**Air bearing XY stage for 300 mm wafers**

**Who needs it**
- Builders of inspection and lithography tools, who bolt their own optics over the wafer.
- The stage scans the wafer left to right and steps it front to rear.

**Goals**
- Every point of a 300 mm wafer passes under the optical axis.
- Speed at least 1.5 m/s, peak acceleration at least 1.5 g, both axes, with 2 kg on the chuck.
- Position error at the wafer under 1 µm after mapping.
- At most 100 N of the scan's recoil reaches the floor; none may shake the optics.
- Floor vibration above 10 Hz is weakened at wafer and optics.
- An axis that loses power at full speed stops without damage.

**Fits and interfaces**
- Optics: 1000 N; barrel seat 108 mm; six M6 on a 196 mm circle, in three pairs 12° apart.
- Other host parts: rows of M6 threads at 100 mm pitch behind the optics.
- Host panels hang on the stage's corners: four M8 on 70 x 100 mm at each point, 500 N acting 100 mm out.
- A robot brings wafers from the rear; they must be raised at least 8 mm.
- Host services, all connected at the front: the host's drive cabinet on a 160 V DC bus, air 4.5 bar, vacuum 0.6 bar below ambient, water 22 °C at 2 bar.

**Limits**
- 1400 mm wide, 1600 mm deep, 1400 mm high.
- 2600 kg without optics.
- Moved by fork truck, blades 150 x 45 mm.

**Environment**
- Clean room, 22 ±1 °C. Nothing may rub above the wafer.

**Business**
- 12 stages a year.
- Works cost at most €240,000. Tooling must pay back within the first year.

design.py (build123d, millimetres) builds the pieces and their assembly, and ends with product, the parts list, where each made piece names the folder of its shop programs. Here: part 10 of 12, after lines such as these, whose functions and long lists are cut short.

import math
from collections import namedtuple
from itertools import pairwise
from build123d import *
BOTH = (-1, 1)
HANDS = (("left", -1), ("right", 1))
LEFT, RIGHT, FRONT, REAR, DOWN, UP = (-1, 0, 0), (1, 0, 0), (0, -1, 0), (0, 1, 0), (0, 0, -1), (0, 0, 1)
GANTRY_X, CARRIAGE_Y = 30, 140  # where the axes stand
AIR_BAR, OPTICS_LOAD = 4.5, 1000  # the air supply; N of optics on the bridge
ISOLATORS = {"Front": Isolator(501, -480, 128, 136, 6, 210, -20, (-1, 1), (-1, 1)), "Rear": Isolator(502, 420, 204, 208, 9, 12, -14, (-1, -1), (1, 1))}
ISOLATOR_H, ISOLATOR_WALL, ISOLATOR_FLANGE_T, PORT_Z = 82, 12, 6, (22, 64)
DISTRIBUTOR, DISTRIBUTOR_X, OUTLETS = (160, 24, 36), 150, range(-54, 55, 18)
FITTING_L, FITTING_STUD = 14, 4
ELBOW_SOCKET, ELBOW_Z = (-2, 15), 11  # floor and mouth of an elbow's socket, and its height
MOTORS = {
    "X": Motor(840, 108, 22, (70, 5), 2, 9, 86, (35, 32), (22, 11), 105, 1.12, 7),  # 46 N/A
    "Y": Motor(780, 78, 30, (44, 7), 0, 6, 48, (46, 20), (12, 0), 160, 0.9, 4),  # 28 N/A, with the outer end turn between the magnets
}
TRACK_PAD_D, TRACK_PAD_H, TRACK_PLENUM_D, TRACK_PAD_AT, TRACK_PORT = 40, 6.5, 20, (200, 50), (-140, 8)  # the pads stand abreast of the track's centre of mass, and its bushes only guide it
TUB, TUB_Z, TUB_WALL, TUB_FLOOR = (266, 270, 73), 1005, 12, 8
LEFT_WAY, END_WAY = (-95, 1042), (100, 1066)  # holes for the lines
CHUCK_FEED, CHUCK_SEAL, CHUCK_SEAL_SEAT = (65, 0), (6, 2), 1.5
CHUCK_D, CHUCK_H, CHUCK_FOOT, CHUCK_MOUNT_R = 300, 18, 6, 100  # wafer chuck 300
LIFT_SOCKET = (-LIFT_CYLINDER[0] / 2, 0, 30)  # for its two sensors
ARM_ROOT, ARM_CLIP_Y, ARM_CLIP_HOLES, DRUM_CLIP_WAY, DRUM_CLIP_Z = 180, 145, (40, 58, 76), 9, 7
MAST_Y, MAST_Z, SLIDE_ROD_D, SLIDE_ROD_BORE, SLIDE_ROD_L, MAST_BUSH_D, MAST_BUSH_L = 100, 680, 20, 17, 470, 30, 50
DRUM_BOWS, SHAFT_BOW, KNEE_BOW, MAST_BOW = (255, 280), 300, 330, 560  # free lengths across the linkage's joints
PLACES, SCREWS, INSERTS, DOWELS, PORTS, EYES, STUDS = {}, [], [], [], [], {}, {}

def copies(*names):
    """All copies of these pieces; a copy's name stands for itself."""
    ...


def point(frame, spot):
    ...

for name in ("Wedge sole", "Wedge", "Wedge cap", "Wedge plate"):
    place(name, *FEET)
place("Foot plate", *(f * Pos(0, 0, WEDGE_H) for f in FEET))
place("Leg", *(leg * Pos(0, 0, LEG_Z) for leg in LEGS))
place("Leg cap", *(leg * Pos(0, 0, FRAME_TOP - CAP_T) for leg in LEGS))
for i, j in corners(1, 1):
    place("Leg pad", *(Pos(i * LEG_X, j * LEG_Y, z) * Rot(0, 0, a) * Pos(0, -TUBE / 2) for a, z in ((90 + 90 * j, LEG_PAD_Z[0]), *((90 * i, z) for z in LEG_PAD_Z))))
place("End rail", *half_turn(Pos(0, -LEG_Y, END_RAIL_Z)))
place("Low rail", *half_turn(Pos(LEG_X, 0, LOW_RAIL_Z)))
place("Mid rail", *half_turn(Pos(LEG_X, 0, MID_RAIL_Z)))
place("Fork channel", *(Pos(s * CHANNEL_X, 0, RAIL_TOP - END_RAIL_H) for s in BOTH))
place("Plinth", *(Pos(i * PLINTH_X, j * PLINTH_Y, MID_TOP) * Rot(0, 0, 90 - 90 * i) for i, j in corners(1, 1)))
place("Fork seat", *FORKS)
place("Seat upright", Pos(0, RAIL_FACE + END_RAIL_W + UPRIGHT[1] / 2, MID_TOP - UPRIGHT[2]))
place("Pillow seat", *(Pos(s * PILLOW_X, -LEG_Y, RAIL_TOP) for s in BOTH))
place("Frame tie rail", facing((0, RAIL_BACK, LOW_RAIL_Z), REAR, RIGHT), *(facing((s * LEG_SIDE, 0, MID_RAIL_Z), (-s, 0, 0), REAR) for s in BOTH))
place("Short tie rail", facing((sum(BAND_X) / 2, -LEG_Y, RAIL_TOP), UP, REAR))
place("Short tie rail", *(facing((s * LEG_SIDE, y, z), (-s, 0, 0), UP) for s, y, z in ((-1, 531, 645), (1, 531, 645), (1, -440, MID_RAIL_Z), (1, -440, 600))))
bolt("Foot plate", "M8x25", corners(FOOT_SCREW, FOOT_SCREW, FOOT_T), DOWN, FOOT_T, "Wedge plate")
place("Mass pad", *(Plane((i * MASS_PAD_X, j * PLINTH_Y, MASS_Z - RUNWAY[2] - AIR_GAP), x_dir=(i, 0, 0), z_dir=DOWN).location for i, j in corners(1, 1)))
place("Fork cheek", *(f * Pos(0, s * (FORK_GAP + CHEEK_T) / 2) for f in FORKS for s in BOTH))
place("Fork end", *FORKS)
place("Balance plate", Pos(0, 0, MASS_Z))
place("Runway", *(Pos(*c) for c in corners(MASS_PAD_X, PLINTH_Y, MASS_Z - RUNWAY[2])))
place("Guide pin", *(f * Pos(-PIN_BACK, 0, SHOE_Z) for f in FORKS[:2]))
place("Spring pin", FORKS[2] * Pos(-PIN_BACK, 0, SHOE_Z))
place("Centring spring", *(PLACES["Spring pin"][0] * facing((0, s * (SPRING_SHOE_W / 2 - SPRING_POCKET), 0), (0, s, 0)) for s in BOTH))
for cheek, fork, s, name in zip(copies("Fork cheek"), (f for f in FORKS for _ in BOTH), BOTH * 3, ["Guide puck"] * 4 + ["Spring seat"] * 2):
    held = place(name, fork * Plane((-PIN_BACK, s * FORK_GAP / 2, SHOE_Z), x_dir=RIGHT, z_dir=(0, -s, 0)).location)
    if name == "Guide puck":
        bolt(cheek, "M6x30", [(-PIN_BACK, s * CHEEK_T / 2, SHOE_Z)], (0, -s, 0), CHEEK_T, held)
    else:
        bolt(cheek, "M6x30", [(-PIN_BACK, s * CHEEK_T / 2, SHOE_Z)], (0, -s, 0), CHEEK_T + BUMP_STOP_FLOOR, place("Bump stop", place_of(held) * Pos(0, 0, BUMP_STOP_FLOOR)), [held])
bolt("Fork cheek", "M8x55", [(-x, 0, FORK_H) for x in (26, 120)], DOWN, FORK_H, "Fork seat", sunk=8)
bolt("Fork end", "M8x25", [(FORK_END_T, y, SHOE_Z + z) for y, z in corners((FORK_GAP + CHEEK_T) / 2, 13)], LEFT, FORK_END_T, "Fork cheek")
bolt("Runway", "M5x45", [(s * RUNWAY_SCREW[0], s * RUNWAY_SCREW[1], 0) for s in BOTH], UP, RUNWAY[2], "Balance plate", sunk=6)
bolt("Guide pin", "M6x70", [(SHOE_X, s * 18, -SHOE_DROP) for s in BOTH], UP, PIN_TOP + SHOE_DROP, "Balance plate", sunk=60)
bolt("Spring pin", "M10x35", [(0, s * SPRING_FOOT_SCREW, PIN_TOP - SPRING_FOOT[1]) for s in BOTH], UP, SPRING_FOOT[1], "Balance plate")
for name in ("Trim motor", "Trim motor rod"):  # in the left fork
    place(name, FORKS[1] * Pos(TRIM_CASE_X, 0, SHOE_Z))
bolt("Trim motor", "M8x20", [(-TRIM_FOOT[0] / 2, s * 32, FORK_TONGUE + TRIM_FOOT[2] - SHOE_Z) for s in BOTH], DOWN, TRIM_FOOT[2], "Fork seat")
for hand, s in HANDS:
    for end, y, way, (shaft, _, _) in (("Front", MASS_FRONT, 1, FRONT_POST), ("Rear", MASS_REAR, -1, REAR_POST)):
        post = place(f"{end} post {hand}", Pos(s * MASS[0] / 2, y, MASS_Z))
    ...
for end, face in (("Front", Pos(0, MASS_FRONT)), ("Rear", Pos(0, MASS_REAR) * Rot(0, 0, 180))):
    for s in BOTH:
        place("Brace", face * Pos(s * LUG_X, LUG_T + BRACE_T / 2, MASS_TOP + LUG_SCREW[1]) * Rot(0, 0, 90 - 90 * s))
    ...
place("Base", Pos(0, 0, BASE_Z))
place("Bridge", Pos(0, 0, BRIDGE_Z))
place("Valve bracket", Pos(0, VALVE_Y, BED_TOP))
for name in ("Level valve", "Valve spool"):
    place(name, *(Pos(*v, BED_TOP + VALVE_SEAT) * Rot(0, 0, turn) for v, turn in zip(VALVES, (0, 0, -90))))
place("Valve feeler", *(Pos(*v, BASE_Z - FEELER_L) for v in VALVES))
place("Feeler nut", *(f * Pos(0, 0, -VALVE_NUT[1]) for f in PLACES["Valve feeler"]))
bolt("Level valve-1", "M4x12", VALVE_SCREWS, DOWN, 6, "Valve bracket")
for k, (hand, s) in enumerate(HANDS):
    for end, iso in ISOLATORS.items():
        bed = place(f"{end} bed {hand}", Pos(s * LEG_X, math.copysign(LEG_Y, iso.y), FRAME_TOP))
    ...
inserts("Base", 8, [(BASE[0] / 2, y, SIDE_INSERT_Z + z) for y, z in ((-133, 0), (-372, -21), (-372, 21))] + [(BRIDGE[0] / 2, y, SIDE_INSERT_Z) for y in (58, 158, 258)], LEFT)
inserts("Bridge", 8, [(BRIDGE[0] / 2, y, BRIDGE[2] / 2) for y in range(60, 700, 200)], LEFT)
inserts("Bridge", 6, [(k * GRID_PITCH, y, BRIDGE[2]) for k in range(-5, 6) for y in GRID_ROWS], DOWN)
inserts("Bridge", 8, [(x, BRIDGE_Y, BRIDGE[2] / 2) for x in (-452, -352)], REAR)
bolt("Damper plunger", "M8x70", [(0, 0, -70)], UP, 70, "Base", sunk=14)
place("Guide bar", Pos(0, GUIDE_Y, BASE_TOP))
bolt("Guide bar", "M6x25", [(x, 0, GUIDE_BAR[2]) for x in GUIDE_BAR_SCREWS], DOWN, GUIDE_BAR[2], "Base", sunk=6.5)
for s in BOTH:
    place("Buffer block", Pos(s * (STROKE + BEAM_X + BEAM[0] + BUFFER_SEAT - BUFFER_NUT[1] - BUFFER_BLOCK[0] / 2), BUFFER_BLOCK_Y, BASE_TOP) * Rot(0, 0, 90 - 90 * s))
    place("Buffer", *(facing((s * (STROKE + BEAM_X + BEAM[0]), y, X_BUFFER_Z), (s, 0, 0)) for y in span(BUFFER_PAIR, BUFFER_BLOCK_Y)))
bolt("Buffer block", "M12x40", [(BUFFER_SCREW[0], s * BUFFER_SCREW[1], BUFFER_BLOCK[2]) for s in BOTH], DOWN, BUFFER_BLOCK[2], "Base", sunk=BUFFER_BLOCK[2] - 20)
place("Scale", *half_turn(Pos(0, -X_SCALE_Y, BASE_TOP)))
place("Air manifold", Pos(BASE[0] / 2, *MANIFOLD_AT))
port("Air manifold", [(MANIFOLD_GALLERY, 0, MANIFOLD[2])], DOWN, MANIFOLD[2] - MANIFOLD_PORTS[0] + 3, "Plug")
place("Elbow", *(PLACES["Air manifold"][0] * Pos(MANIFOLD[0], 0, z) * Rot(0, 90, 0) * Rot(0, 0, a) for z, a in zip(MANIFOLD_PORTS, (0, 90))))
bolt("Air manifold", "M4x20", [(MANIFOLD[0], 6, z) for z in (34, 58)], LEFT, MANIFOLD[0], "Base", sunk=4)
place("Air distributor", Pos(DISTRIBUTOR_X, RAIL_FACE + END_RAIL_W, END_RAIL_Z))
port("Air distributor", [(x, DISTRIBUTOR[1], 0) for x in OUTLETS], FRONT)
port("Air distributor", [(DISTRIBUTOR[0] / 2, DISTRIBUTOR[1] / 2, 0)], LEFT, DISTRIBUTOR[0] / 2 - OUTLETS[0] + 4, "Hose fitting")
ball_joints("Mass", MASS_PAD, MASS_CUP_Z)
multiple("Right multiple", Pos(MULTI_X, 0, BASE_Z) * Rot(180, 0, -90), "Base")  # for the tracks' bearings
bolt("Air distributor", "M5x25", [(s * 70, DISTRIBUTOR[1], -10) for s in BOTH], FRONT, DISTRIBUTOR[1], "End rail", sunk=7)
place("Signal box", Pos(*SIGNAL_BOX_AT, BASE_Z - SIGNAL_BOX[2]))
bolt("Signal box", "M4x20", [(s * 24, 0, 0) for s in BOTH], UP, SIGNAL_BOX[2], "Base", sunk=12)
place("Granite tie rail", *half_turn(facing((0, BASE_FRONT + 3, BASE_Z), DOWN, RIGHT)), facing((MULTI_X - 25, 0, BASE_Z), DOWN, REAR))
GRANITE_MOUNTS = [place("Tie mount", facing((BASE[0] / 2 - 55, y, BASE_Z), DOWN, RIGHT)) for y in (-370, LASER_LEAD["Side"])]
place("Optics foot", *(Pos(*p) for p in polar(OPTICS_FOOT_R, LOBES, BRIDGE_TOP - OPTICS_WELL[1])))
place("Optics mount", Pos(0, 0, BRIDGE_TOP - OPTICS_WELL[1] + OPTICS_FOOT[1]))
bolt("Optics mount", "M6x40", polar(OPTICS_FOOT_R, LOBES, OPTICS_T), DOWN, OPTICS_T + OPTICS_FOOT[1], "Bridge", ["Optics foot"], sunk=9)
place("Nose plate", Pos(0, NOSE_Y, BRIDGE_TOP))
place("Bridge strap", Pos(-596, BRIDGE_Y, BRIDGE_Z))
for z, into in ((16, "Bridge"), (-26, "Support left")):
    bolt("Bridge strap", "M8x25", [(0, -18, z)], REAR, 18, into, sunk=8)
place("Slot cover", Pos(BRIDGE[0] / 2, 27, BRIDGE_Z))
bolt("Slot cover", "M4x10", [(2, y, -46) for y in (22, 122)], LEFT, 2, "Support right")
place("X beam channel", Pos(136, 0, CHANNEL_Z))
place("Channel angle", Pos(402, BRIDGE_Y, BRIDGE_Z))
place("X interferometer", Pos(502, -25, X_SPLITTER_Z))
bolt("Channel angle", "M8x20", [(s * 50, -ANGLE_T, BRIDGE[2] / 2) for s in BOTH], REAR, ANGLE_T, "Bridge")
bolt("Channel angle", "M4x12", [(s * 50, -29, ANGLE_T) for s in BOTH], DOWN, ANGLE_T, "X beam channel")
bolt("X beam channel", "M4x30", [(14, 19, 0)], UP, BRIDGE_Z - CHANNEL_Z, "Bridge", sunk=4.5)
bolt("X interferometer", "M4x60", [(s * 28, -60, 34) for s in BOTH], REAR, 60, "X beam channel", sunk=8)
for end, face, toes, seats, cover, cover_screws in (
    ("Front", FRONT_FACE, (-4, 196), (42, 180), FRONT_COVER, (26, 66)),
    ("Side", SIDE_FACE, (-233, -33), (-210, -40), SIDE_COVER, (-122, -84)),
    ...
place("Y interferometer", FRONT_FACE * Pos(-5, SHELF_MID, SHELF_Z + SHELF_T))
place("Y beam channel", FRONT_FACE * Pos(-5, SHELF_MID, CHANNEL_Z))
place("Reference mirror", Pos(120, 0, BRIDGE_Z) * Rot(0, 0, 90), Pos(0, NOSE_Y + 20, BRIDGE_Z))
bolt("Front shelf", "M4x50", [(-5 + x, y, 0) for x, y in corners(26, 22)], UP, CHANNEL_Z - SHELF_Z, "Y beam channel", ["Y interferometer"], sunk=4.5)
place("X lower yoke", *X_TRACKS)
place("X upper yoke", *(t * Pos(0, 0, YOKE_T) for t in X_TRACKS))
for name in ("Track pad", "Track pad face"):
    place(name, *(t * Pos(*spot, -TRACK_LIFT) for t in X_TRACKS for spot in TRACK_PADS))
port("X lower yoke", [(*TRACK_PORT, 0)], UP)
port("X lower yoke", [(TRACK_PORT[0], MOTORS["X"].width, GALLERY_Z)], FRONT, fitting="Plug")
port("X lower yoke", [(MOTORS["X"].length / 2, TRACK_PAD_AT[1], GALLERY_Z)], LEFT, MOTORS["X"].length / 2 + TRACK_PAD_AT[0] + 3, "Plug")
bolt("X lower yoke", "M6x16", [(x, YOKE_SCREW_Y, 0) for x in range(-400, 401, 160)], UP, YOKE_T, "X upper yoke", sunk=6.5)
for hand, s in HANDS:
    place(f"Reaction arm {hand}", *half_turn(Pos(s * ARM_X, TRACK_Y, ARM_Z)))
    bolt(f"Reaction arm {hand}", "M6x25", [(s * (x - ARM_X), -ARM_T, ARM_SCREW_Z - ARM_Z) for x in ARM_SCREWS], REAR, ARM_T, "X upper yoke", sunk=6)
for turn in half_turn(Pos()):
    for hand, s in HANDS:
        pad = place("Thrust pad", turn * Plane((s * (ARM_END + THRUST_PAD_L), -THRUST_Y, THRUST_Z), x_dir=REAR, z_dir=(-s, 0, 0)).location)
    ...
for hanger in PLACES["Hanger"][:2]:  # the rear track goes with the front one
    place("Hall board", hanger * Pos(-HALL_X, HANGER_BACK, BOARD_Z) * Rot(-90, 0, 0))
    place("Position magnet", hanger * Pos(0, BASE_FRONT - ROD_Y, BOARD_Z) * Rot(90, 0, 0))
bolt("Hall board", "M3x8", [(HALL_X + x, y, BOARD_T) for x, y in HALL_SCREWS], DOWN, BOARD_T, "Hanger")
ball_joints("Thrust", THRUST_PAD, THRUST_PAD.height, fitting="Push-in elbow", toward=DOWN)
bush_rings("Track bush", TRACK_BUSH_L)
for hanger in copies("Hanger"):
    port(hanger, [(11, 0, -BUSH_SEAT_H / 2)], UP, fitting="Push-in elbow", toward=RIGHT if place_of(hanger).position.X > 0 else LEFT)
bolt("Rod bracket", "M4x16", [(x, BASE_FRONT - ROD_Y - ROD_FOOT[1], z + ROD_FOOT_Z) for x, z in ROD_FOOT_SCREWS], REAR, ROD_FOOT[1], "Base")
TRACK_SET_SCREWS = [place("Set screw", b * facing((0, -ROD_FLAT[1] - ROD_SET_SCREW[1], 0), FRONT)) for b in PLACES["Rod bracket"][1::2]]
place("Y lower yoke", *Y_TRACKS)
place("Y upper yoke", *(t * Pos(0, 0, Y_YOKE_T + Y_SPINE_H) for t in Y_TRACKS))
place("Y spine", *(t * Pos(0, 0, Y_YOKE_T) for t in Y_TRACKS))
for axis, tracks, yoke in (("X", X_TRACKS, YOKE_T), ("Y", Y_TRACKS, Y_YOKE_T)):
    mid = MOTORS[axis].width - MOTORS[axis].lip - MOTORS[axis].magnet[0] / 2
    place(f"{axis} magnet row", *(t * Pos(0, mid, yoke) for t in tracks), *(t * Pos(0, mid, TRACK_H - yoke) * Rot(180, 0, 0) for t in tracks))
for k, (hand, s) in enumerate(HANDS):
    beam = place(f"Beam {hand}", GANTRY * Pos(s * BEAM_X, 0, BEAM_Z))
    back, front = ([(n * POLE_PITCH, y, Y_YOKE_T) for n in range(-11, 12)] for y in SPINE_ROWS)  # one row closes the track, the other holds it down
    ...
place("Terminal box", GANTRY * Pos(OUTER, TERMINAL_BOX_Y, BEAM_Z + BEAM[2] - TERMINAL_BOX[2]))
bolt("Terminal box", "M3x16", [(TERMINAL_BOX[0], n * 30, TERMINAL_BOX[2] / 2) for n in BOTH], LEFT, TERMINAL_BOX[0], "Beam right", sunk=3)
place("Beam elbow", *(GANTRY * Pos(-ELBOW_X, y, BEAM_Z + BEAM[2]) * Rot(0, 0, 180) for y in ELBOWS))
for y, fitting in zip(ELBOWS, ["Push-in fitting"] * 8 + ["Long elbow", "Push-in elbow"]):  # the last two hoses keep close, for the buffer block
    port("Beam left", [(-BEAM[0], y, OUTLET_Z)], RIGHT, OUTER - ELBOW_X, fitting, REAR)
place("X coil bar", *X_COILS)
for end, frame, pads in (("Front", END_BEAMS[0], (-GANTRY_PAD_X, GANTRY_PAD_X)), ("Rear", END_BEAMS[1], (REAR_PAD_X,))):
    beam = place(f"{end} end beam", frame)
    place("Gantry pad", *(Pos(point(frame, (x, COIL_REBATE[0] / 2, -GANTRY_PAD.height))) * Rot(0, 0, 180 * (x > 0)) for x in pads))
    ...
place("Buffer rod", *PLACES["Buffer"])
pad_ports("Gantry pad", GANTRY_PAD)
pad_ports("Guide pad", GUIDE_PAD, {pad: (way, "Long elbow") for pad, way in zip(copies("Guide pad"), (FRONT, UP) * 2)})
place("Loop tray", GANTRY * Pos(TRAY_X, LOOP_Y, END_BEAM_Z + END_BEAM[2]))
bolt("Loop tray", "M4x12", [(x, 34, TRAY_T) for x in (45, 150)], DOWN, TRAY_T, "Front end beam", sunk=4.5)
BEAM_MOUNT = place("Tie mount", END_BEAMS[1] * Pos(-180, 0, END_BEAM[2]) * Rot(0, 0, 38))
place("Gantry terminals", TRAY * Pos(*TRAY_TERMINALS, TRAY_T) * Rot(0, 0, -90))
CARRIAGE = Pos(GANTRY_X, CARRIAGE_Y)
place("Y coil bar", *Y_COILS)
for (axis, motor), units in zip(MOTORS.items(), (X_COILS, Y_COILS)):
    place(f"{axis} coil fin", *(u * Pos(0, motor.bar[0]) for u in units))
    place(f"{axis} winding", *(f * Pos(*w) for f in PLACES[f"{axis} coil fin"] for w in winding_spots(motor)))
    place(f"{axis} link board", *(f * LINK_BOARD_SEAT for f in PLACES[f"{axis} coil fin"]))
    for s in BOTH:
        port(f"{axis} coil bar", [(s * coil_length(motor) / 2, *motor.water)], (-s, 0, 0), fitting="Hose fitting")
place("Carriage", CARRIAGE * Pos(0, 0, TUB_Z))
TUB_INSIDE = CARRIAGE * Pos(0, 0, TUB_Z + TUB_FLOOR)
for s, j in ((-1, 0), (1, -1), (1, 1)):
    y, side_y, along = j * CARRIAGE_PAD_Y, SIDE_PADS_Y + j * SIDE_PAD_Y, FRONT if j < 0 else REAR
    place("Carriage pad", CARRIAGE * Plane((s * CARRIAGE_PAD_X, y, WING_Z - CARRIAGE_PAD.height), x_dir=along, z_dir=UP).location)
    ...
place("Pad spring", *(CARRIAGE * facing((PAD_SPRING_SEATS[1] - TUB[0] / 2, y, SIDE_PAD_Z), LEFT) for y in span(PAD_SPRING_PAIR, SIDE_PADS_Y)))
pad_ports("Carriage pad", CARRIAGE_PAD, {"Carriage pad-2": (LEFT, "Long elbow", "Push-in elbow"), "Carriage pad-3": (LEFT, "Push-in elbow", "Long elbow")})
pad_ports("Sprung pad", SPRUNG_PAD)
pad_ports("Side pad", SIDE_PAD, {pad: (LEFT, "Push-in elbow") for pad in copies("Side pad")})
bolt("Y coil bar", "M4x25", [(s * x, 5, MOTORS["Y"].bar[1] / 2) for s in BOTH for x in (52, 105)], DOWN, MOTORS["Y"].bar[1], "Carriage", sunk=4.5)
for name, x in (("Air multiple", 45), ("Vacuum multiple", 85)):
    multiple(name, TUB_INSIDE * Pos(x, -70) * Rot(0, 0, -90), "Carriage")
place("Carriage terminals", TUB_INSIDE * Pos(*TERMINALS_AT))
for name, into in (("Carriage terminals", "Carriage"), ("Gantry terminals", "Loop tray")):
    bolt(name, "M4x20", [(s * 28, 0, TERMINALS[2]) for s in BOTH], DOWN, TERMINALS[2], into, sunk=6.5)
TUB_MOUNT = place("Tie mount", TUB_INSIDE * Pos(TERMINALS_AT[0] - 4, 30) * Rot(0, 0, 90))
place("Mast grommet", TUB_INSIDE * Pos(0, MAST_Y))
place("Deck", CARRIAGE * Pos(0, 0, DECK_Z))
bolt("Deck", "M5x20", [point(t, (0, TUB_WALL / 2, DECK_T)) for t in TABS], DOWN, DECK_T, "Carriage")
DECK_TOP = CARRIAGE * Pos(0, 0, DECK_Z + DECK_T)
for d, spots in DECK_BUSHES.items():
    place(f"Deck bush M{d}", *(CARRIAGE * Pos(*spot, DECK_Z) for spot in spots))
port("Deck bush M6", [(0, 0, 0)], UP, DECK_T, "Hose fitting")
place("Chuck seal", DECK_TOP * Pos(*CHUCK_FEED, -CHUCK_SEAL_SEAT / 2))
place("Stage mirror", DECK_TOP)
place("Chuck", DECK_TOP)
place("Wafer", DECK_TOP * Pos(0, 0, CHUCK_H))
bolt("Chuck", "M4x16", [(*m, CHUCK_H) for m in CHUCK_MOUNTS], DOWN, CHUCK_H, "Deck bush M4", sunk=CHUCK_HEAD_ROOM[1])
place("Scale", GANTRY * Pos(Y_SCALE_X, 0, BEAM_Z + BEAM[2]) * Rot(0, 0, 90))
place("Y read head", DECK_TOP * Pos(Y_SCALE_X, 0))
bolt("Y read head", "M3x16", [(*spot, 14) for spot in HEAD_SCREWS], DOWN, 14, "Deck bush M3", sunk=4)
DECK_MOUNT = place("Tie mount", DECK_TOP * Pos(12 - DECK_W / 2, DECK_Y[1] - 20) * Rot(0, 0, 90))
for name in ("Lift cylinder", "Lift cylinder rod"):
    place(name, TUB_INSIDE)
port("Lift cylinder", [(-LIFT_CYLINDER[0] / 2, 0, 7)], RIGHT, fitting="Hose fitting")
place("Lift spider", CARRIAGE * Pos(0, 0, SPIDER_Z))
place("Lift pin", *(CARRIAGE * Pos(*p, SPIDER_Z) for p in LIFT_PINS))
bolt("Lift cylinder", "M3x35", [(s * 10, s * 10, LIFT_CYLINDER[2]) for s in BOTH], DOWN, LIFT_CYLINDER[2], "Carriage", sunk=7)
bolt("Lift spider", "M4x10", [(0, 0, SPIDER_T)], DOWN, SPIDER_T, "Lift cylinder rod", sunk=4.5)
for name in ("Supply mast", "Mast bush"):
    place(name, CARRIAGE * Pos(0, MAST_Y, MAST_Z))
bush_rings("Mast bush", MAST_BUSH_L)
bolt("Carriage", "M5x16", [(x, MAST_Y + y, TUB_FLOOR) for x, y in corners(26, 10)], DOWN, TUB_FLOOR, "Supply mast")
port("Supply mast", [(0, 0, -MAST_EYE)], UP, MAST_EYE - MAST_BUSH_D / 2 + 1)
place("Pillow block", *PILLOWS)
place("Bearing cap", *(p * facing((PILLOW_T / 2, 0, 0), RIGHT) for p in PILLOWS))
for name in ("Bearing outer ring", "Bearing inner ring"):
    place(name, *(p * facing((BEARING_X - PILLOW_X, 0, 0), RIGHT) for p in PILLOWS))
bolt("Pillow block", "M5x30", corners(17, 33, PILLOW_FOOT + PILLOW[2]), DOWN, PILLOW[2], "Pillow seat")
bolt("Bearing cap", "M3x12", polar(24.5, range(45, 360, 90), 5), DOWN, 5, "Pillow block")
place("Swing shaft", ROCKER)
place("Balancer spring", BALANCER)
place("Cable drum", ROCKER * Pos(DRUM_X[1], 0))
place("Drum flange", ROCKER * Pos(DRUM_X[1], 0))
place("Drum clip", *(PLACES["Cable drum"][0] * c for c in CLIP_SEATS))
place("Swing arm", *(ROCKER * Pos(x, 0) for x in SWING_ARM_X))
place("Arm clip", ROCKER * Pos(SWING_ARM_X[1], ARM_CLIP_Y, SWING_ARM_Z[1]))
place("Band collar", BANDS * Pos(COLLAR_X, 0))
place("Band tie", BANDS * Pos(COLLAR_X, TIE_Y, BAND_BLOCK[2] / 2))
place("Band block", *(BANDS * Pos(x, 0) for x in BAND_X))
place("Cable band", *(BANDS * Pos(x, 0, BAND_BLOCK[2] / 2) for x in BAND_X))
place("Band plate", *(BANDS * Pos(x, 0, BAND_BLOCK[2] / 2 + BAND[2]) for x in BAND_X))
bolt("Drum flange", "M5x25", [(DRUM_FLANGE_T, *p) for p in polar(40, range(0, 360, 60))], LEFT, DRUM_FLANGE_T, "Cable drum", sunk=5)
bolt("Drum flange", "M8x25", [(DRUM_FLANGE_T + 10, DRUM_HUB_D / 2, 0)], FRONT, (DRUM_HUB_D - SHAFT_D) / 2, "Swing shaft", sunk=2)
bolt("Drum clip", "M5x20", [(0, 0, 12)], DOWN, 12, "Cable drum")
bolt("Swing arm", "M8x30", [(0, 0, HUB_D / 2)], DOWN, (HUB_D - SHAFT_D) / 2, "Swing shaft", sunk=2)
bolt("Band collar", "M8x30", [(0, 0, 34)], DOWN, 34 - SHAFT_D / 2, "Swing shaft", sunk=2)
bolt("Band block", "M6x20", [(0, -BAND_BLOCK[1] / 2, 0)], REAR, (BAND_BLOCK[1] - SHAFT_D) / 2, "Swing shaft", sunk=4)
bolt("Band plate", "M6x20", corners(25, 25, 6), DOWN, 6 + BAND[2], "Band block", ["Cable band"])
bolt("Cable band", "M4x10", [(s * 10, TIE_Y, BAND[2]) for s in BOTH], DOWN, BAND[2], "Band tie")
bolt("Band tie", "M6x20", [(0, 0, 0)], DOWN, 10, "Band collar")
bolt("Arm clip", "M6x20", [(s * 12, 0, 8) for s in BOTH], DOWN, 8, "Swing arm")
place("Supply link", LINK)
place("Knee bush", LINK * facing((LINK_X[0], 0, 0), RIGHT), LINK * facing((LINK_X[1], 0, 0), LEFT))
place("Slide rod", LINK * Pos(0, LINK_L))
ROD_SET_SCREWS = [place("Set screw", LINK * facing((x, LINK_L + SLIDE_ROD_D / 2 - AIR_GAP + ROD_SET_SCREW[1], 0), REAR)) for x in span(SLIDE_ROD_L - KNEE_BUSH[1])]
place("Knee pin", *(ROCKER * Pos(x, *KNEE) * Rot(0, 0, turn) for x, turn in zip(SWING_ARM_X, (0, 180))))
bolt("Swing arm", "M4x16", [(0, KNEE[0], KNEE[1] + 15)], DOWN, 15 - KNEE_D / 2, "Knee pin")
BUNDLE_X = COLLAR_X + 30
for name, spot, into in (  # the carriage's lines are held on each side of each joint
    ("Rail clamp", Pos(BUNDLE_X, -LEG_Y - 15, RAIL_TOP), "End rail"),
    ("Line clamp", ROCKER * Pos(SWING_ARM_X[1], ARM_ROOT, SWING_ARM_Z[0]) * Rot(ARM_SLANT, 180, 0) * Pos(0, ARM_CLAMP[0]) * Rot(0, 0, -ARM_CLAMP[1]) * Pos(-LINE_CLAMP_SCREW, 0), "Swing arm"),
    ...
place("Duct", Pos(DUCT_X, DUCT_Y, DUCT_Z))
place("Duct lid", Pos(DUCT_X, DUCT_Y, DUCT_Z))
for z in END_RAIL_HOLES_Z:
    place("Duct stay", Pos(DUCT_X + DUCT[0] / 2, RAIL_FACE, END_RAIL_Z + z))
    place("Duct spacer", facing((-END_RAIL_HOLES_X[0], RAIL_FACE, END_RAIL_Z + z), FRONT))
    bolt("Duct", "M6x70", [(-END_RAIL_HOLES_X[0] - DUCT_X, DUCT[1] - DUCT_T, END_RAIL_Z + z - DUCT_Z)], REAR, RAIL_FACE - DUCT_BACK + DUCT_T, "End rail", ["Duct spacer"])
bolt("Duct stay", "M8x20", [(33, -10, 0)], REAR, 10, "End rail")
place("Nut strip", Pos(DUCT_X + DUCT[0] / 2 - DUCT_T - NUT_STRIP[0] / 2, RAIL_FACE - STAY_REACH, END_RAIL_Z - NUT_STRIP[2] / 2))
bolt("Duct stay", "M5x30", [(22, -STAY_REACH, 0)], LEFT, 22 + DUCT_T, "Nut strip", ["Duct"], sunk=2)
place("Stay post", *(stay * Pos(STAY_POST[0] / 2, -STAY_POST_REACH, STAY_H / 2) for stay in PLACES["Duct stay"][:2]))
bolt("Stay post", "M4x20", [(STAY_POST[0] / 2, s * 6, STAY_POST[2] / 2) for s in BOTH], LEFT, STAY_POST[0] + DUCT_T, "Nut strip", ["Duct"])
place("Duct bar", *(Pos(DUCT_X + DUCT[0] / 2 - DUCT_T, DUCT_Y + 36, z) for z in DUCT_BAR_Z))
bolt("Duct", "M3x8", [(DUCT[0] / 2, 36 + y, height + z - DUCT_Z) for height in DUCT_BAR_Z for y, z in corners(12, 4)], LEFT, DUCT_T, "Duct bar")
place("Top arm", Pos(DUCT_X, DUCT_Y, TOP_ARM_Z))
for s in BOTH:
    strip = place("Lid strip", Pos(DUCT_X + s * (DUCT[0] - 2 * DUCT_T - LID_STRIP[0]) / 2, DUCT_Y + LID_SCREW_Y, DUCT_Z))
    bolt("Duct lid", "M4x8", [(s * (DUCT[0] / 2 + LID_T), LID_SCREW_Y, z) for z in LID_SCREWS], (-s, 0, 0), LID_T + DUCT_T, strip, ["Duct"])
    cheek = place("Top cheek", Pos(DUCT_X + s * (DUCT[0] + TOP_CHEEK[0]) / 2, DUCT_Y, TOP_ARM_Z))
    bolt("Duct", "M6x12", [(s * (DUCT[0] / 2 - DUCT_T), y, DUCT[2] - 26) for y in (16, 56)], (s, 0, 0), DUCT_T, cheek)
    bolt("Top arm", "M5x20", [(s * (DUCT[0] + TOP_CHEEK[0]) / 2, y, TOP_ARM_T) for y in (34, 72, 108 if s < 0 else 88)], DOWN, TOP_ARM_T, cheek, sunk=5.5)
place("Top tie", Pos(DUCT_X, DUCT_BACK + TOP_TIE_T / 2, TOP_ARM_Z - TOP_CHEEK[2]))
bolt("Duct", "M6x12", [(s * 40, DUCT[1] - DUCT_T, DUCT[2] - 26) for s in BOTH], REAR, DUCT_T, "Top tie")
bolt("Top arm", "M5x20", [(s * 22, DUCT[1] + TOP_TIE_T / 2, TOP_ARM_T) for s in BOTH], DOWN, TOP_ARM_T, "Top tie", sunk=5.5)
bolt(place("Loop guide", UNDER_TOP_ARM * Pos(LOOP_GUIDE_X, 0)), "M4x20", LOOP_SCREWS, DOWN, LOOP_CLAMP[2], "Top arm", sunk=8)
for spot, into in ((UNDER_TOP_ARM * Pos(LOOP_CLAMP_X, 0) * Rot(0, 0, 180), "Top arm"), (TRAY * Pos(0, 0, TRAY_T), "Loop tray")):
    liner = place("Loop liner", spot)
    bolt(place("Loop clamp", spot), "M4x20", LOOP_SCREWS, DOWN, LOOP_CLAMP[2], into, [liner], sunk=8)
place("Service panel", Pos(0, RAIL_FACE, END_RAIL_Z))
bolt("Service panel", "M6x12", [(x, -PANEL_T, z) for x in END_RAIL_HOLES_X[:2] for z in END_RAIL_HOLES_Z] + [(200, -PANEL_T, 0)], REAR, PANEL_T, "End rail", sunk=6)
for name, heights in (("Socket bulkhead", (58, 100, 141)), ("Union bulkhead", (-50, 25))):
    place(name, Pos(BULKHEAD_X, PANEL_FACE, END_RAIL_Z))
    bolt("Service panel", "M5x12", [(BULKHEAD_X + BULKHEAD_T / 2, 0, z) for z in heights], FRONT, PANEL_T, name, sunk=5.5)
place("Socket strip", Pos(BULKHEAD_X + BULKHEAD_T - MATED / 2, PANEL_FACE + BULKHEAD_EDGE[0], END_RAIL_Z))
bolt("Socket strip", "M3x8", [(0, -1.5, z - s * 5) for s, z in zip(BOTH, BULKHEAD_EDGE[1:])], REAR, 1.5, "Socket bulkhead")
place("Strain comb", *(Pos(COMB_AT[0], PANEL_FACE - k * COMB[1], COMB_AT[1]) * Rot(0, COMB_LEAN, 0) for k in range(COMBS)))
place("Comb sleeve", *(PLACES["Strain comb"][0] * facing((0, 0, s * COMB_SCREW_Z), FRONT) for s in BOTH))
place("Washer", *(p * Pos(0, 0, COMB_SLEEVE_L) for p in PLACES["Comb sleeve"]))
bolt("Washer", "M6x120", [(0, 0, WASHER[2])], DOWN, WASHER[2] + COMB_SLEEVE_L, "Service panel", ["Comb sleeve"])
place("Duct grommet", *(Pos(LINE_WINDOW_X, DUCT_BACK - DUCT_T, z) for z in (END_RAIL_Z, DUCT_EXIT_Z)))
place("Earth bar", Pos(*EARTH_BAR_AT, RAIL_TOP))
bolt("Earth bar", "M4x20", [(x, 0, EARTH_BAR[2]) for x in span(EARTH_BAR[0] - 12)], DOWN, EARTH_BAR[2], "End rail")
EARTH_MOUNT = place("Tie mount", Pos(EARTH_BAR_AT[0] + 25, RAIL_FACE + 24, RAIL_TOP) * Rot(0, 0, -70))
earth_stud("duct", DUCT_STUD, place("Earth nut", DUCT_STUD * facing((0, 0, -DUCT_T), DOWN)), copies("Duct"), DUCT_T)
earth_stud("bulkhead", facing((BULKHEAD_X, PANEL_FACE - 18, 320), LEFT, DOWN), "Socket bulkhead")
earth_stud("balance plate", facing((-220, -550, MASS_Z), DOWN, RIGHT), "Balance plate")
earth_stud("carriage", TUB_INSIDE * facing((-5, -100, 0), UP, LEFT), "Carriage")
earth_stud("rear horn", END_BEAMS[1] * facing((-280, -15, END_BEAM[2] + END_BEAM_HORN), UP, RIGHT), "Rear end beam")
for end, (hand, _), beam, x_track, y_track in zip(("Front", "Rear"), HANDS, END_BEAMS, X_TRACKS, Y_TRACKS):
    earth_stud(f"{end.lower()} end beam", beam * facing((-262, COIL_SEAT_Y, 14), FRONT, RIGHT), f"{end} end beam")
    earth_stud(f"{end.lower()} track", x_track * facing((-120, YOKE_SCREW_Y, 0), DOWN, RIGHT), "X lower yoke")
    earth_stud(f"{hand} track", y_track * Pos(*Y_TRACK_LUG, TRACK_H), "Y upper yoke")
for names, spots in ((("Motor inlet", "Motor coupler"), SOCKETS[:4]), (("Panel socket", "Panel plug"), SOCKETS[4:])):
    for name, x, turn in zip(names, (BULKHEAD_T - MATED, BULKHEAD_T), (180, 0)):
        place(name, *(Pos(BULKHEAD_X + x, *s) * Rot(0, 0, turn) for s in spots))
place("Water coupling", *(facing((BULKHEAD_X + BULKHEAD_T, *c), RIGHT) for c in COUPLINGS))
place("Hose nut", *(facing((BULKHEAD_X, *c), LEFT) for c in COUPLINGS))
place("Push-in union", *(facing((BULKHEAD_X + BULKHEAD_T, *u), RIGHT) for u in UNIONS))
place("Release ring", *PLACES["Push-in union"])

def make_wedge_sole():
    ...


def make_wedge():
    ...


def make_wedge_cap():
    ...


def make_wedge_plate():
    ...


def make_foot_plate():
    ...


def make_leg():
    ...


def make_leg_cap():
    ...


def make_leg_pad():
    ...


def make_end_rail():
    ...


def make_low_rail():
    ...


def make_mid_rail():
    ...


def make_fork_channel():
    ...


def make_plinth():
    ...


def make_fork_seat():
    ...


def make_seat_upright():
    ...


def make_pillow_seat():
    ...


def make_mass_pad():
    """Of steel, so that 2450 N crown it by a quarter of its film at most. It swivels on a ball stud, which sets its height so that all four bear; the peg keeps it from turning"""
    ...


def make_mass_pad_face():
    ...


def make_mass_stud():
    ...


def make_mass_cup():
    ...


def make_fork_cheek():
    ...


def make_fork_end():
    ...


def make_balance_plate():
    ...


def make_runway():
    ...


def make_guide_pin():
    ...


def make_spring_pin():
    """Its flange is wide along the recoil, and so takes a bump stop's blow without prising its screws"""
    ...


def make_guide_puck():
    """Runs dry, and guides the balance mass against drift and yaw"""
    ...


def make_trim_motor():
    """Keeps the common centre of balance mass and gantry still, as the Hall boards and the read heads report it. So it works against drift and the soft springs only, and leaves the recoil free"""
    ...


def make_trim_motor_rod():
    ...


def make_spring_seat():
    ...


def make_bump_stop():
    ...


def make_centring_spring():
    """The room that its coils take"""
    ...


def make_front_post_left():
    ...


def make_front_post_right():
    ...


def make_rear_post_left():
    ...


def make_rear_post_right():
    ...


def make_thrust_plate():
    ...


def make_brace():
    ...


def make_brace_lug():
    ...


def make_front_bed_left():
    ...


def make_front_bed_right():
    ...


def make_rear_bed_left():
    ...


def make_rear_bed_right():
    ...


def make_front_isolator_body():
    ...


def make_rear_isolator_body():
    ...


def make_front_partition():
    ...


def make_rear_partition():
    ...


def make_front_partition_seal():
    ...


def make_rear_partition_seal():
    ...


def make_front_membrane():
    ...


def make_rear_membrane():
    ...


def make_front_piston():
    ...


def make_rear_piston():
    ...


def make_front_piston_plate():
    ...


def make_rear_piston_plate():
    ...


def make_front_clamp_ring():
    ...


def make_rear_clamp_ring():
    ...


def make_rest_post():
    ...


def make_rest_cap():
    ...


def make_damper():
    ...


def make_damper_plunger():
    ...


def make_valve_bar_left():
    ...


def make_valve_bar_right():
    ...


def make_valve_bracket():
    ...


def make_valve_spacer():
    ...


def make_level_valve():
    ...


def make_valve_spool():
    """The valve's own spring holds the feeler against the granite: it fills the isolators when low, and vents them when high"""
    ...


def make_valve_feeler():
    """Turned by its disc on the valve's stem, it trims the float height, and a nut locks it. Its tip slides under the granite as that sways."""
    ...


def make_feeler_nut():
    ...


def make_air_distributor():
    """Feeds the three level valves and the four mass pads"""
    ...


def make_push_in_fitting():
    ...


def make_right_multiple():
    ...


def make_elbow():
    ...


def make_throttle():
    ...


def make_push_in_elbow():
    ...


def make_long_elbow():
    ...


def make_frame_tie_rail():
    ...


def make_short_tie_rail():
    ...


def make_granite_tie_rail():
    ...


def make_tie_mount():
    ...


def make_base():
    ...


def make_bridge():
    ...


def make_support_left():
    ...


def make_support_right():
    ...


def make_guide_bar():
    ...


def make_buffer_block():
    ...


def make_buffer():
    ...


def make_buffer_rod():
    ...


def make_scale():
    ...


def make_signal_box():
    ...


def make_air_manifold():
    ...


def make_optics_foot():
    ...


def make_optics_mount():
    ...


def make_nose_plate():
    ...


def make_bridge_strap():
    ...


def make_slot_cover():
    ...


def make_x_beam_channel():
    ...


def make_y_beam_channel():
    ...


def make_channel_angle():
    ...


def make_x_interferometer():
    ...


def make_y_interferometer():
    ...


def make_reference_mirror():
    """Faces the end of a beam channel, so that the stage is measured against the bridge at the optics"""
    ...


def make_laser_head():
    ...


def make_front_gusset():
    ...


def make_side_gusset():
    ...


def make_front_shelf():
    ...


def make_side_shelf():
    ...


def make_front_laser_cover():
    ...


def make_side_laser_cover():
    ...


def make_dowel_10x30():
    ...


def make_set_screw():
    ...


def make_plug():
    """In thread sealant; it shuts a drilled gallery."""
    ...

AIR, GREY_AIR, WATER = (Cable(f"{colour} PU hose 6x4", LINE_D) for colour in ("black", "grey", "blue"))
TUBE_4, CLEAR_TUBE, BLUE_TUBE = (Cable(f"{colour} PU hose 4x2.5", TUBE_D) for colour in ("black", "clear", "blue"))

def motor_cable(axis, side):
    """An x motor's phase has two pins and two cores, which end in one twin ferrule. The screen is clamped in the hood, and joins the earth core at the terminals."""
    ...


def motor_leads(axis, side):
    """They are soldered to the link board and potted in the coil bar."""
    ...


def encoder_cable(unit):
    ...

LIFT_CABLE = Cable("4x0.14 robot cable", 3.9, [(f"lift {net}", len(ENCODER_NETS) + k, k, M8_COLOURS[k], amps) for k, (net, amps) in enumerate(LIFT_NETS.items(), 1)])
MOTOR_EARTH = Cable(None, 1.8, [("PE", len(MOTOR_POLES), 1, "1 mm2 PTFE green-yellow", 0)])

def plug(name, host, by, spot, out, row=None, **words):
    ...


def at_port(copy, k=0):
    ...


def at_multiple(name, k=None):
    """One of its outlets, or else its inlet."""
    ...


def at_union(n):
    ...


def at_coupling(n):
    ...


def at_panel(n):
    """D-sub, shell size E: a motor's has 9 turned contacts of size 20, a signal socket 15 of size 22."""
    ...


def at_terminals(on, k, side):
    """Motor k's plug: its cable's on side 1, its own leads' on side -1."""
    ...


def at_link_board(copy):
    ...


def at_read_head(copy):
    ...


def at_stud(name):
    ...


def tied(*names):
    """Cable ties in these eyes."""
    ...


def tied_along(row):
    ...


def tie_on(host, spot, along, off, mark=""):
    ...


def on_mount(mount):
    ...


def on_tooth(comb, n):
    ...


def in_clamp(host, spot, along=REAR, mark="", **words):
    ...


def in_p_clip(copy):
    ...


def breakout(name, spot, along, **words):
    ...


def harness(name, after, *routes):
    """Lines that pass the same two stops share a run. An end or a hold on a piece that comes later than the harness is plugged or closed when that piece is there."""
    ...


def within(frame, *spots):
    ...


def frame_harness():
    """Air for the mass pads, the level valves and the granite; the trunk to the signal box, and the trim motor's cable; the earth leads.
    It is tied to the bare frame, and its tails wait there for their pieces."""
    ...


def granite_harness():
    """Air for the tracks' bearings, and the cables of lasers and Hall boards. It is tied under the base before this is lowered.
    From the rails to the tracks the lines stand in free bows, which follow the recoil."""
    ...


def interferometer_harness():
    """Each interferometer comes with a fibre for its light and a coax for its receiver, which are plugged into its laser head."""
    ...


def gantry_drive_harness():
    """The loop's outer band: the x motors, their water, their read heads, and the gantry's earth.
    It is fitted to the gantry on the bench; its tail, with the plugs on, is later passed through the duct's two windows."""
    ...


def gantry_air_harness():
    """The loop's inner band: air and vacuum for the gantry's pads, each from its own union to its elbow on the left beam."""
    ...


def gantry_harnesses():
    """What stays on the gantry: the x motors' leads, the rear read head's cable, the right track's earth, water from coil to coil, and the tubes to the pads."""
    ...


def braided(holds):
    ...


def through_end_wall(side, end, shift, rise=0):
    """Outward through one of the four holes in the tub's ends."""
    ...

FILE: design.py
def linkage_harness():
    """From the panel to the carriage. The motor cables go by the drum's clips and the arm clip, the rest under the shaft to the band tie.
    In one braid they then cross the knee along its axis, and hang before the mast in a loop, which is their slack for the x stroke."""
    arm, link, mast = map(in_p_clip, copies("Line clamp"))
    head = breakout("mast head", point(TUB_INSIDE, (0, MAST_Y, -TUB_FLOOR)), UP)
    up_mast = [mast, mast.spot + (0, 5, 45), *tied_along("mast"), head]
    trunk = [arm, "braid", KNEE_BOW, (-10, -185, 625), link, "braid", MAST_BOW, (-115, 60, 600), (-10, 195, 575), *up_mast]
    by_band = [in_p_clip("Rail clamp-1"), SHAFT_BOW, (BUNDLE_X, -400, 360), *tied("band tie"), *trunk]
    motors = []
    for k, (hand, s) in enumerate(HANDS):
        clips = [in_clamp(clip, (0, s * DRUM_CLIP_WAY, DRUM_CLIP_Z), RIGHT, hand) for clip in copies("Drum clip")]
        motors.append((
            motor_cable("Y", hand), at_panel(2 + 2 * k), on_tooth(3 - k, 11), *tied(f"stay 3{'ba'[k]}"), *tied(f"{hand} drum bow"), DRUM_BOWS[k], (-212 - 6 * s, -542 + 3 * s, 400), *clips,
            tie_on("Arm clip-1", (sum(ARM_CLIP_HOLES[:2]) / 2, 0, 8), REAR, UP), *trunk, *within(CARRIAGE, (-35, 92, 1050)), on_mount(TUB_MOUNT), at_terminals("Carriage", k, 1),
        ))
    air = (
        [*within(CARRIAGE, (14, 75, 1046)), at_multiple("Air multiple")],
        [*within(CARRIAGE, (26, 84, 1046), (82, 25, 1026)), at_multiple("Vacuum multiple")],
        [*within(CARRIAGE, (15, 78, 1040), (55, 18, 1026)), at_port("Deck bush M6-1")],
        [*within(CARRIAGE, (-15, 78, 1042), (-54, 28, 1024)), at_port("Lift cylinder-1")],
    )
    to_deck = [*within(CARRIAGE, (-55, 88, 1066)), *through_end_wall(-1, 1, -4, 2), *within(CARRIAGE, (-135, 190, 1086)), on_mount(DECK_MOUNT)]
    return harness(
        "Linkage", "@linkage", *motors,
        (encoder_cable("y"), at_panel(6), *by_band, *to_deck, at_read_head("Y read head-1")),
        (LIFT_CABLE, at_panel(6), *by_band, *within(CARRIAGE, (-22, 78, 1050), (-66, 22, 1046)), plug("lift sensors", "Lift cylinder-1", "M8 4", LIFT_SOCKET, LEFT)),
        *((AIR, at_union(n), (195, -590, 270), *by_band, *tail) for n, tail in enumerate(air, 11)),
        *(
            (WATER, at_coupling(2 + 2 * k), *by_band, *within(CARRIAGE, (s * 55, 96, 1058)), *through_end_wall(s, 1, 3, 2), *within(CARRIAGE, (s * 129, 165, 1066)), at_port(f"Y coil bar-{k + 1}", 1 - k))
            for k, s in enumerate(BOTH)
        ),
        (CLEAR_TUBE, at_multiple("Air multiple", 0), *within(CARRIAGE, (62, -26, 1056), (82, 10, 1056), (30, 84, 1050)), *up_mast[::-1], *within(CARRIAGE, (0, 65, 645), (0, 82, 622)), at_port("Supply mast-1")),
    )


def carriage_harness():
    """The y motors' leads, the carriage's earth, water from coil to coil, and the tubes from the distributors to the pads."""
    def to_left(x, z=LEFT_WAY[1]):
        return [*tied("tub pads"), *within(CARRIAGE, (-72, -106, LEFT_WAY[1])), breakout("left way", point(CARRIAGE, (LEFT_WAY[0], (TUB_WALL - TUB[1]) / 2, LEFT_WAY[1])), FRONT), *within(CARRIAGE, (x, -158, z))]

    def feed(source, k, pad, *way):
        return CLEAR_TUBE, at_multiple(f"{source} multiple", k), *way, at_port(pad, source == "Vacuum")

    return harness(
        "Carriage", "Lift pin-3",
        (
            motor_leads("Y", "left"), at_terminals("Carriage", 0, -1), "braid", *within(CARRIAGE, (-105, -103, 1027)), *braided(tied_along("tub left")[::-1]),
            *through_end_wall(-1, 1, 0, -5), *within(CARRIAGE, (-135, 172, 1060), (-165, 140, 1064)), at_link_board("Y link board-1"),
        ),
        (
            motor_leads("Y", "right"), at_terminals("Carriage", 1, -1), "braid", *braided(tied("tub motor")), *within(CARRIAGE, (82, -108, 1062)),
            *through_end_wall(1, -1, 0, -3), *within(CARRIAGE, (135, -172, 1060), (165, -140, 1064)), at_link_board("Y link board-2"),
        ),
        (MOTOR_EARTH, at_terminals("Carriage", 1, -1), at_stud("carriage")),
        (WATER, at_port("Y coil bar-1", 0), *within(CARRIAGE, (-128, -165, 1069)), *tied_along("tub front"), *within(CARRIAGE, (128, -165, 1069)), at_port("Y coil bar-2", 1)),
        feed("Air", 1, "Side pad-2", *within(CARRIAGE, (58, -30, 1050), (95, 0, 1022))),
        feed("Air", 2, "Carriage pad-3", *within(CARRIAGE, (62, -40, 1056), (102, 16, 1040))),
        feed("Air", 3, "Side pad-1", *within(CARRIAGE, (62, -58, 1052), (100, -36, 1022))),
        feed("Air", 4, "Carriage pad-2", *within(CARRIAGE, (62, -62, 1060), (104, -14, 1040))),
        feed("Air", 5, "Carriage pad-1", *within(CARRIAGE, (24, -102, 1052)), *to_left(-140)),
        feed("Air", 6, "Sprung pad-1", *within(CARRIAGE, (24, -111, 1050)), *to_left(-118, 1028)),
        feed("Vacuum", 0, "Carriage pad-3", *within(CARRIAGE, (88, -38, 1052), (106, 5, 1040))),
        feed("Vacuum", 1, "Carriage pad-2", *within(CARRIAGE, (90, -52, 1056), (108, -25, 1040))),
        feed("Vacuum", 2, "Carriage pad-1", *within(CARRIAGE, (55, -94, 1064)), *to_left(-130)),
    )


def harness_list():
    return [frame_harness(), linkage_harness(), granite_harness(), carriage_harness(), *gantry_harnesses(), interferometer_harness(), gantry_drive_harness(), gantry_air_harness()]


# ======== Passages
ELBOW_MOUTH = (10, 0, ELBOW_Z)


def in_port(copy, k=0):
    fitting = at_port(copy, k)
    return fitting.spot - fitting.way * 4


def frame_air_flows():
    """Through the distributor, the manifold, and each size of isolator from its supply to its load chamber."""
    def air(start, end, clear):
        return {"of": "air", "bar": AIR_BAR, "in": start, "out": end, "bore": clear}

    fittings, elbows, throttles = ([point(p, mouth) for p in PLACES[name]] for name, mouth in (("Push-in fitting", (0, 0, FITTING_L - 2)), ("Elbow", ELBOW_MOUTH), ("Throttle", ELBOW_MOUTH)))
    flows = [air(in_port("Air distributor-1", len(OUTLETS)), fittings[0], 2.5), air(elbows[8], elbows[9], 3)]
    for k, end in enumerate(ISOLATORS):
        flows += [air(elbows[2 * k + 1], throttles[k], 3), air(elbows[2 * k], point(PLACES["Elbow"][2 * k], (0, 0, -ISOLATOR_WALL - 5)), 3)]
    return flows


def stage_flows():
    """Water through a coil bar of each size; air through the left beam and through a yoke to its pad; vacuum from the chuck's groove."""
    def flow(of, bar, start, end, clear):
        return {"of": of, "bar": bar, "in": start, "out": end, "bore": clear}

    return [
        *(flow("water", 2, in_port(f"{axis} coil bar-1"), in_port(f"{axis} coil bar-1", 1), 3) for axis in MOTORS),
        flow("air", AIR_BAR, point(PLACES["Beam elbow"][0], ELBOW_MOUTH), in_port("Beam left-1"), 2.5),
        flow("air", AIR_BAR, in_port("X lower yoke-1"), point(PLACES["Track pad"][1], (0, 0, TRACK_PAD_H)), 1),
        flow("air", 0.6, point(DECK_TOP, (*CHUCK_FEED, CHUCK_H - 2)), in_port("Deck bush M6-1"), 3),
    ]


SCAN = [(150, 150, 0.6), (150, -150, 0.7), (0, -150, 0.5), (0, 150, 0.7), (-150, 150, 0.5), (-150, -150, 0.7), (GANTRY_X, CARRIAGE_Y, 1.2)]  # x, y, seconds


def placed(name, piece):
    return [spot * piece for spot in PLACES[name]]


if __name__ == "__main__":
    assembly = Compound(children=[
        *placed("Wedge sole", make_wedge_sole()),  # Wedge sole
        *placed("Wedge", make_wedge()),  # Wedge
        *placed("Wedge cap", make_wedge_cap()),  # Wedge cap
        *placed("Wedge plate", make_wedge_plate()),  # Wedge plate
        *placed("Foot plate", make_foot_plate()),  # Foot plate
        *placed("Leg", make_leg()),  # Leg
        *placed("Leg cap", make_leg_cap()),  # Leg cap
        *placed("Leg pad", make_leg_pad()),  # Leg pad
        *placed("End rail", make_end_rail()),  # End rail
        *placed("Low rail", make_low_rail()),  # Low rail
        *placed("Mid rail", make_mid_rail()),  # Mid rail
        *placed("Fork channel", make_fork_channel()),  # Fork channel
        *placed("Plinth", make_plinth()),  # Plinth
        *placed("Fork seat", make_fork_seat()),  # Fork seat
        *placed("Seat upright", make_seat_upright()),  # Seat upright
        *placed("Pillow seat", make_pillow_seat()),  # Pillow seat
        *placed("Mass pad", make_mass_pad()),  # Mass pad
        *placed("Mass pad face", make_mass_pad_face()),  # Mass pad face
        *placed("Mass stud", make_mass_stud()),  # Mass stud
        *placed("Mass cup", make_mass_cup()),  # Mass cup
        *placed("Fork cheek", make_fork_cheek()),  # Fork cheek
        *placed("Fork end", make_fork_end()),  # Fork end
        *placed("Balance plate", make_balance_plate()),  # Balance plate
        *placed("Runway", make_runway()),  # Runway
        *placed("Guide pin", make_guide_pin()),  # Guide pin
        *placed("Spring pin", make_spring_pin()),  # Spring pin
        *placed("Centring spring", make_centring_spring()),  # Centring spring
        *placed("Guide puck", make_guide_puck()),  # Guide puck
        *placed("Spring seat", make_spring_seat()),  # Spring seat
        *placed("Bump stop", make_bump_stop()),  # Bump stop
        *placed("Trim motor", make_trim_motor()),  # Trim motor
        *placed("Trim motor rod", make_trim_motor_rod()),  # Trim motor rod
        *placed("Front post left", make_front_post_left()),  # Front post left
        *placed("Dowel 10x30", make_dowel_10x30()),  # Dowel 10x30
        *placed("Thrust plate", make_thrust_plate()),  # Thrust plate
        *placed("Rear post left", make_rear_post_left()),  # Rear post left
        *placed("Front post right", make_front_post_right()),  # Front post right
        *placed("Rear post right", make_rear_post_right()),  # Rear post right
        *placed("Brace", make_brace()),  # Brace
        *placed("Brace lug", make_brace_lug()),  # Brace lug
        *placed("Base", make_base()),  # Base
        *placed("Bridge", make_bridge()),  # Bridge
        *placed("Valve bracket", make_valve_bracket()),  # Valve bracket
        *placed("Level valve", make_level_valve()),  # Level valve
        *placed("Valve spool", make_valve_spool()),  # Valve spool
        *placed("Valve feeler", make_valve_feeler()),  # Valve feeler
        *placed("Feeler nut", make_feeler_nut()),  # Feeler nut
        *placed("Front bed left", make_front_bed_left()),  # Front bed left
        *placed("Front isolator body", make_front_isolator_body()),  # Front isolator body
        *placed("Front partition", make_front_partition()),  # Front partition
        *placed("Front partition seal", make_front_partition_seal()),  # Front partition seal
        *placed("Front membrane", make_front_membrane()),  # Front membrane
        *placed("Front piston", make_front_piston()),  # Front piston
        *placed("Front piston plate", make_front_piston_plate()),  # Front piston plate
        *placed("Front clamp ring", make_front_clamp_ring()),  # Front clamp ring
        *placed("Throttle", make_throttle()),  # Throttle
        *placed("Elbow", make_elbow()),  # Elbow
        *placed("Rest post", make_rest_post()),  # Rest post
        *placed("Rest cap", make_rest_cap()),  # Rest cap
        *placed("Rear bed left", make_rear_bed_left()),  # Rear bed left
        *placed("Rear isolator body", make_rear_isolator_body()),  # Rear isolator body
        *placed("Rear partition", make_rear_partition()),  # Rear partition
        *placed("Rear partition seal", make_rear_partition_seal()),  # Rear partition seal
        *placed("Rear membrane", make_rear_membrane()),  # Rear membrane
        *placed("Rear piston", make_rear_piston()),  # Rear piston
        *placed("Rear piston plate", make_rear_piston_plate()),  # Rear piston plate
        *placed("Rear clamp ring", make_rear_clamp_ring()),  # Rear clamp ring
        *placed("Damper", make_damper()),  # Damper
        *placed("Damper plunger", make_damper_plunger()),  # Damper plunger
        *placed("Valve bar left", make_valve_bar_left()),  # Valve bar left
        *placed("Valve spacer", make_valve_spacer()),  # Valve spacer
        *placed("Support left", make_support_left()),  # Support left

        *placed("Front bed right", make_front_bed_right()),  # Front bed right
        *placed("Rear bed right", make_rear_bed_right()),  # Rear bed right
        *placed("Valve bar right", make_valve_bar_right()),  # Valve bar right
        *placed("Support right", make_support_right()),  # Support right
        *placed("Guide bar", make_guide_bar()),  # Guide bar
        *placed("Buffer block", make_buffer_block()),  # Buffer block
        *placed("Buffer", make_buffer()),  # Buffer
        *placed("Buffer rod", make_buffer_rod()),  # Buffer rod
        *placed("Scale", make_scale()),  # Scale
        *placed("Air manifold", make_air_manifold()),  # Air manifold
        *placed("Plug", make_plug()),  # Plug
        *placed("Set screw", make_set_screw()),  # Set screw
        *placed("Air distributor", make_air_distributor()),  # Air distributor
        *placed("Push-in fitting", make_push_in_fitting()),  # Push-in fitting
        *placed("Right multiple", make_right_multiple()),  # Right multiple
        *placed("Signal box", make_signal_box()),  # Signal box
        *placed("Push-in elbow", make_push_in_elbow()),  # Push-in elbow
        *placed("Long elbow", make_long_elbow()),  # Long elbow
        *placed("Frame tie rail", make_frame_tie_rail()),  # Frame tie rail
        *placed("Short tie rail", make_short_tie_rail()),  # Short tie rail
        *placed("Granite tie rail", make_granite_tie_rail()),  # Granite tie rail
        *placed("Tie mount", make_tie_mount()),  # Tie mount
        *placed("Optics foot", make_optics_foot()),  # Optics foot
        *placed("Optics mount", make_optics_mount()),  # Optics mount
        *placed("Nose plate", make_nose_plate()),  # Nose plate
        *placed("Bridge strap", make_bridge_strap()),  # Bridge strap
        *placed("Slot cover", make_slot_cover()),  # Slot cover
        *placed("X beam channel", make_x_beam_channel()),  # X beam channel
        *placed("Channel angle", make_channel_angle()),  # Channel angle
        *placed("X interferometer", make_x_interferometer()),  # X interferometer
        *placed("Front gusset", make_front_gusset()),  # Front gusset
        *placed("Front shelf", make_front_shelf()),  # Front shelf
        *placed("Front laser cover", make_front_laser_cover()),  # Front laser cover
        *placed("Laser head", make_laser_head()),  # Laser head
        *placed("Side gusset", make_side_gusset()),  # Side gusset
        *placed("Side shelf", make_side_shelf()),  # Side shelf
        *placed("Side laser cover", make_side_laser_cover()),  # Side laser cover
        *placed("Y interferometer", make_y_interferometer()),  # Y interferometer
        *placed("Reference mirror", make_reference_mirror()),  # Reference mirror
        *placed("Y beam channel", make_y_beam_channel()),  # Y beam channel
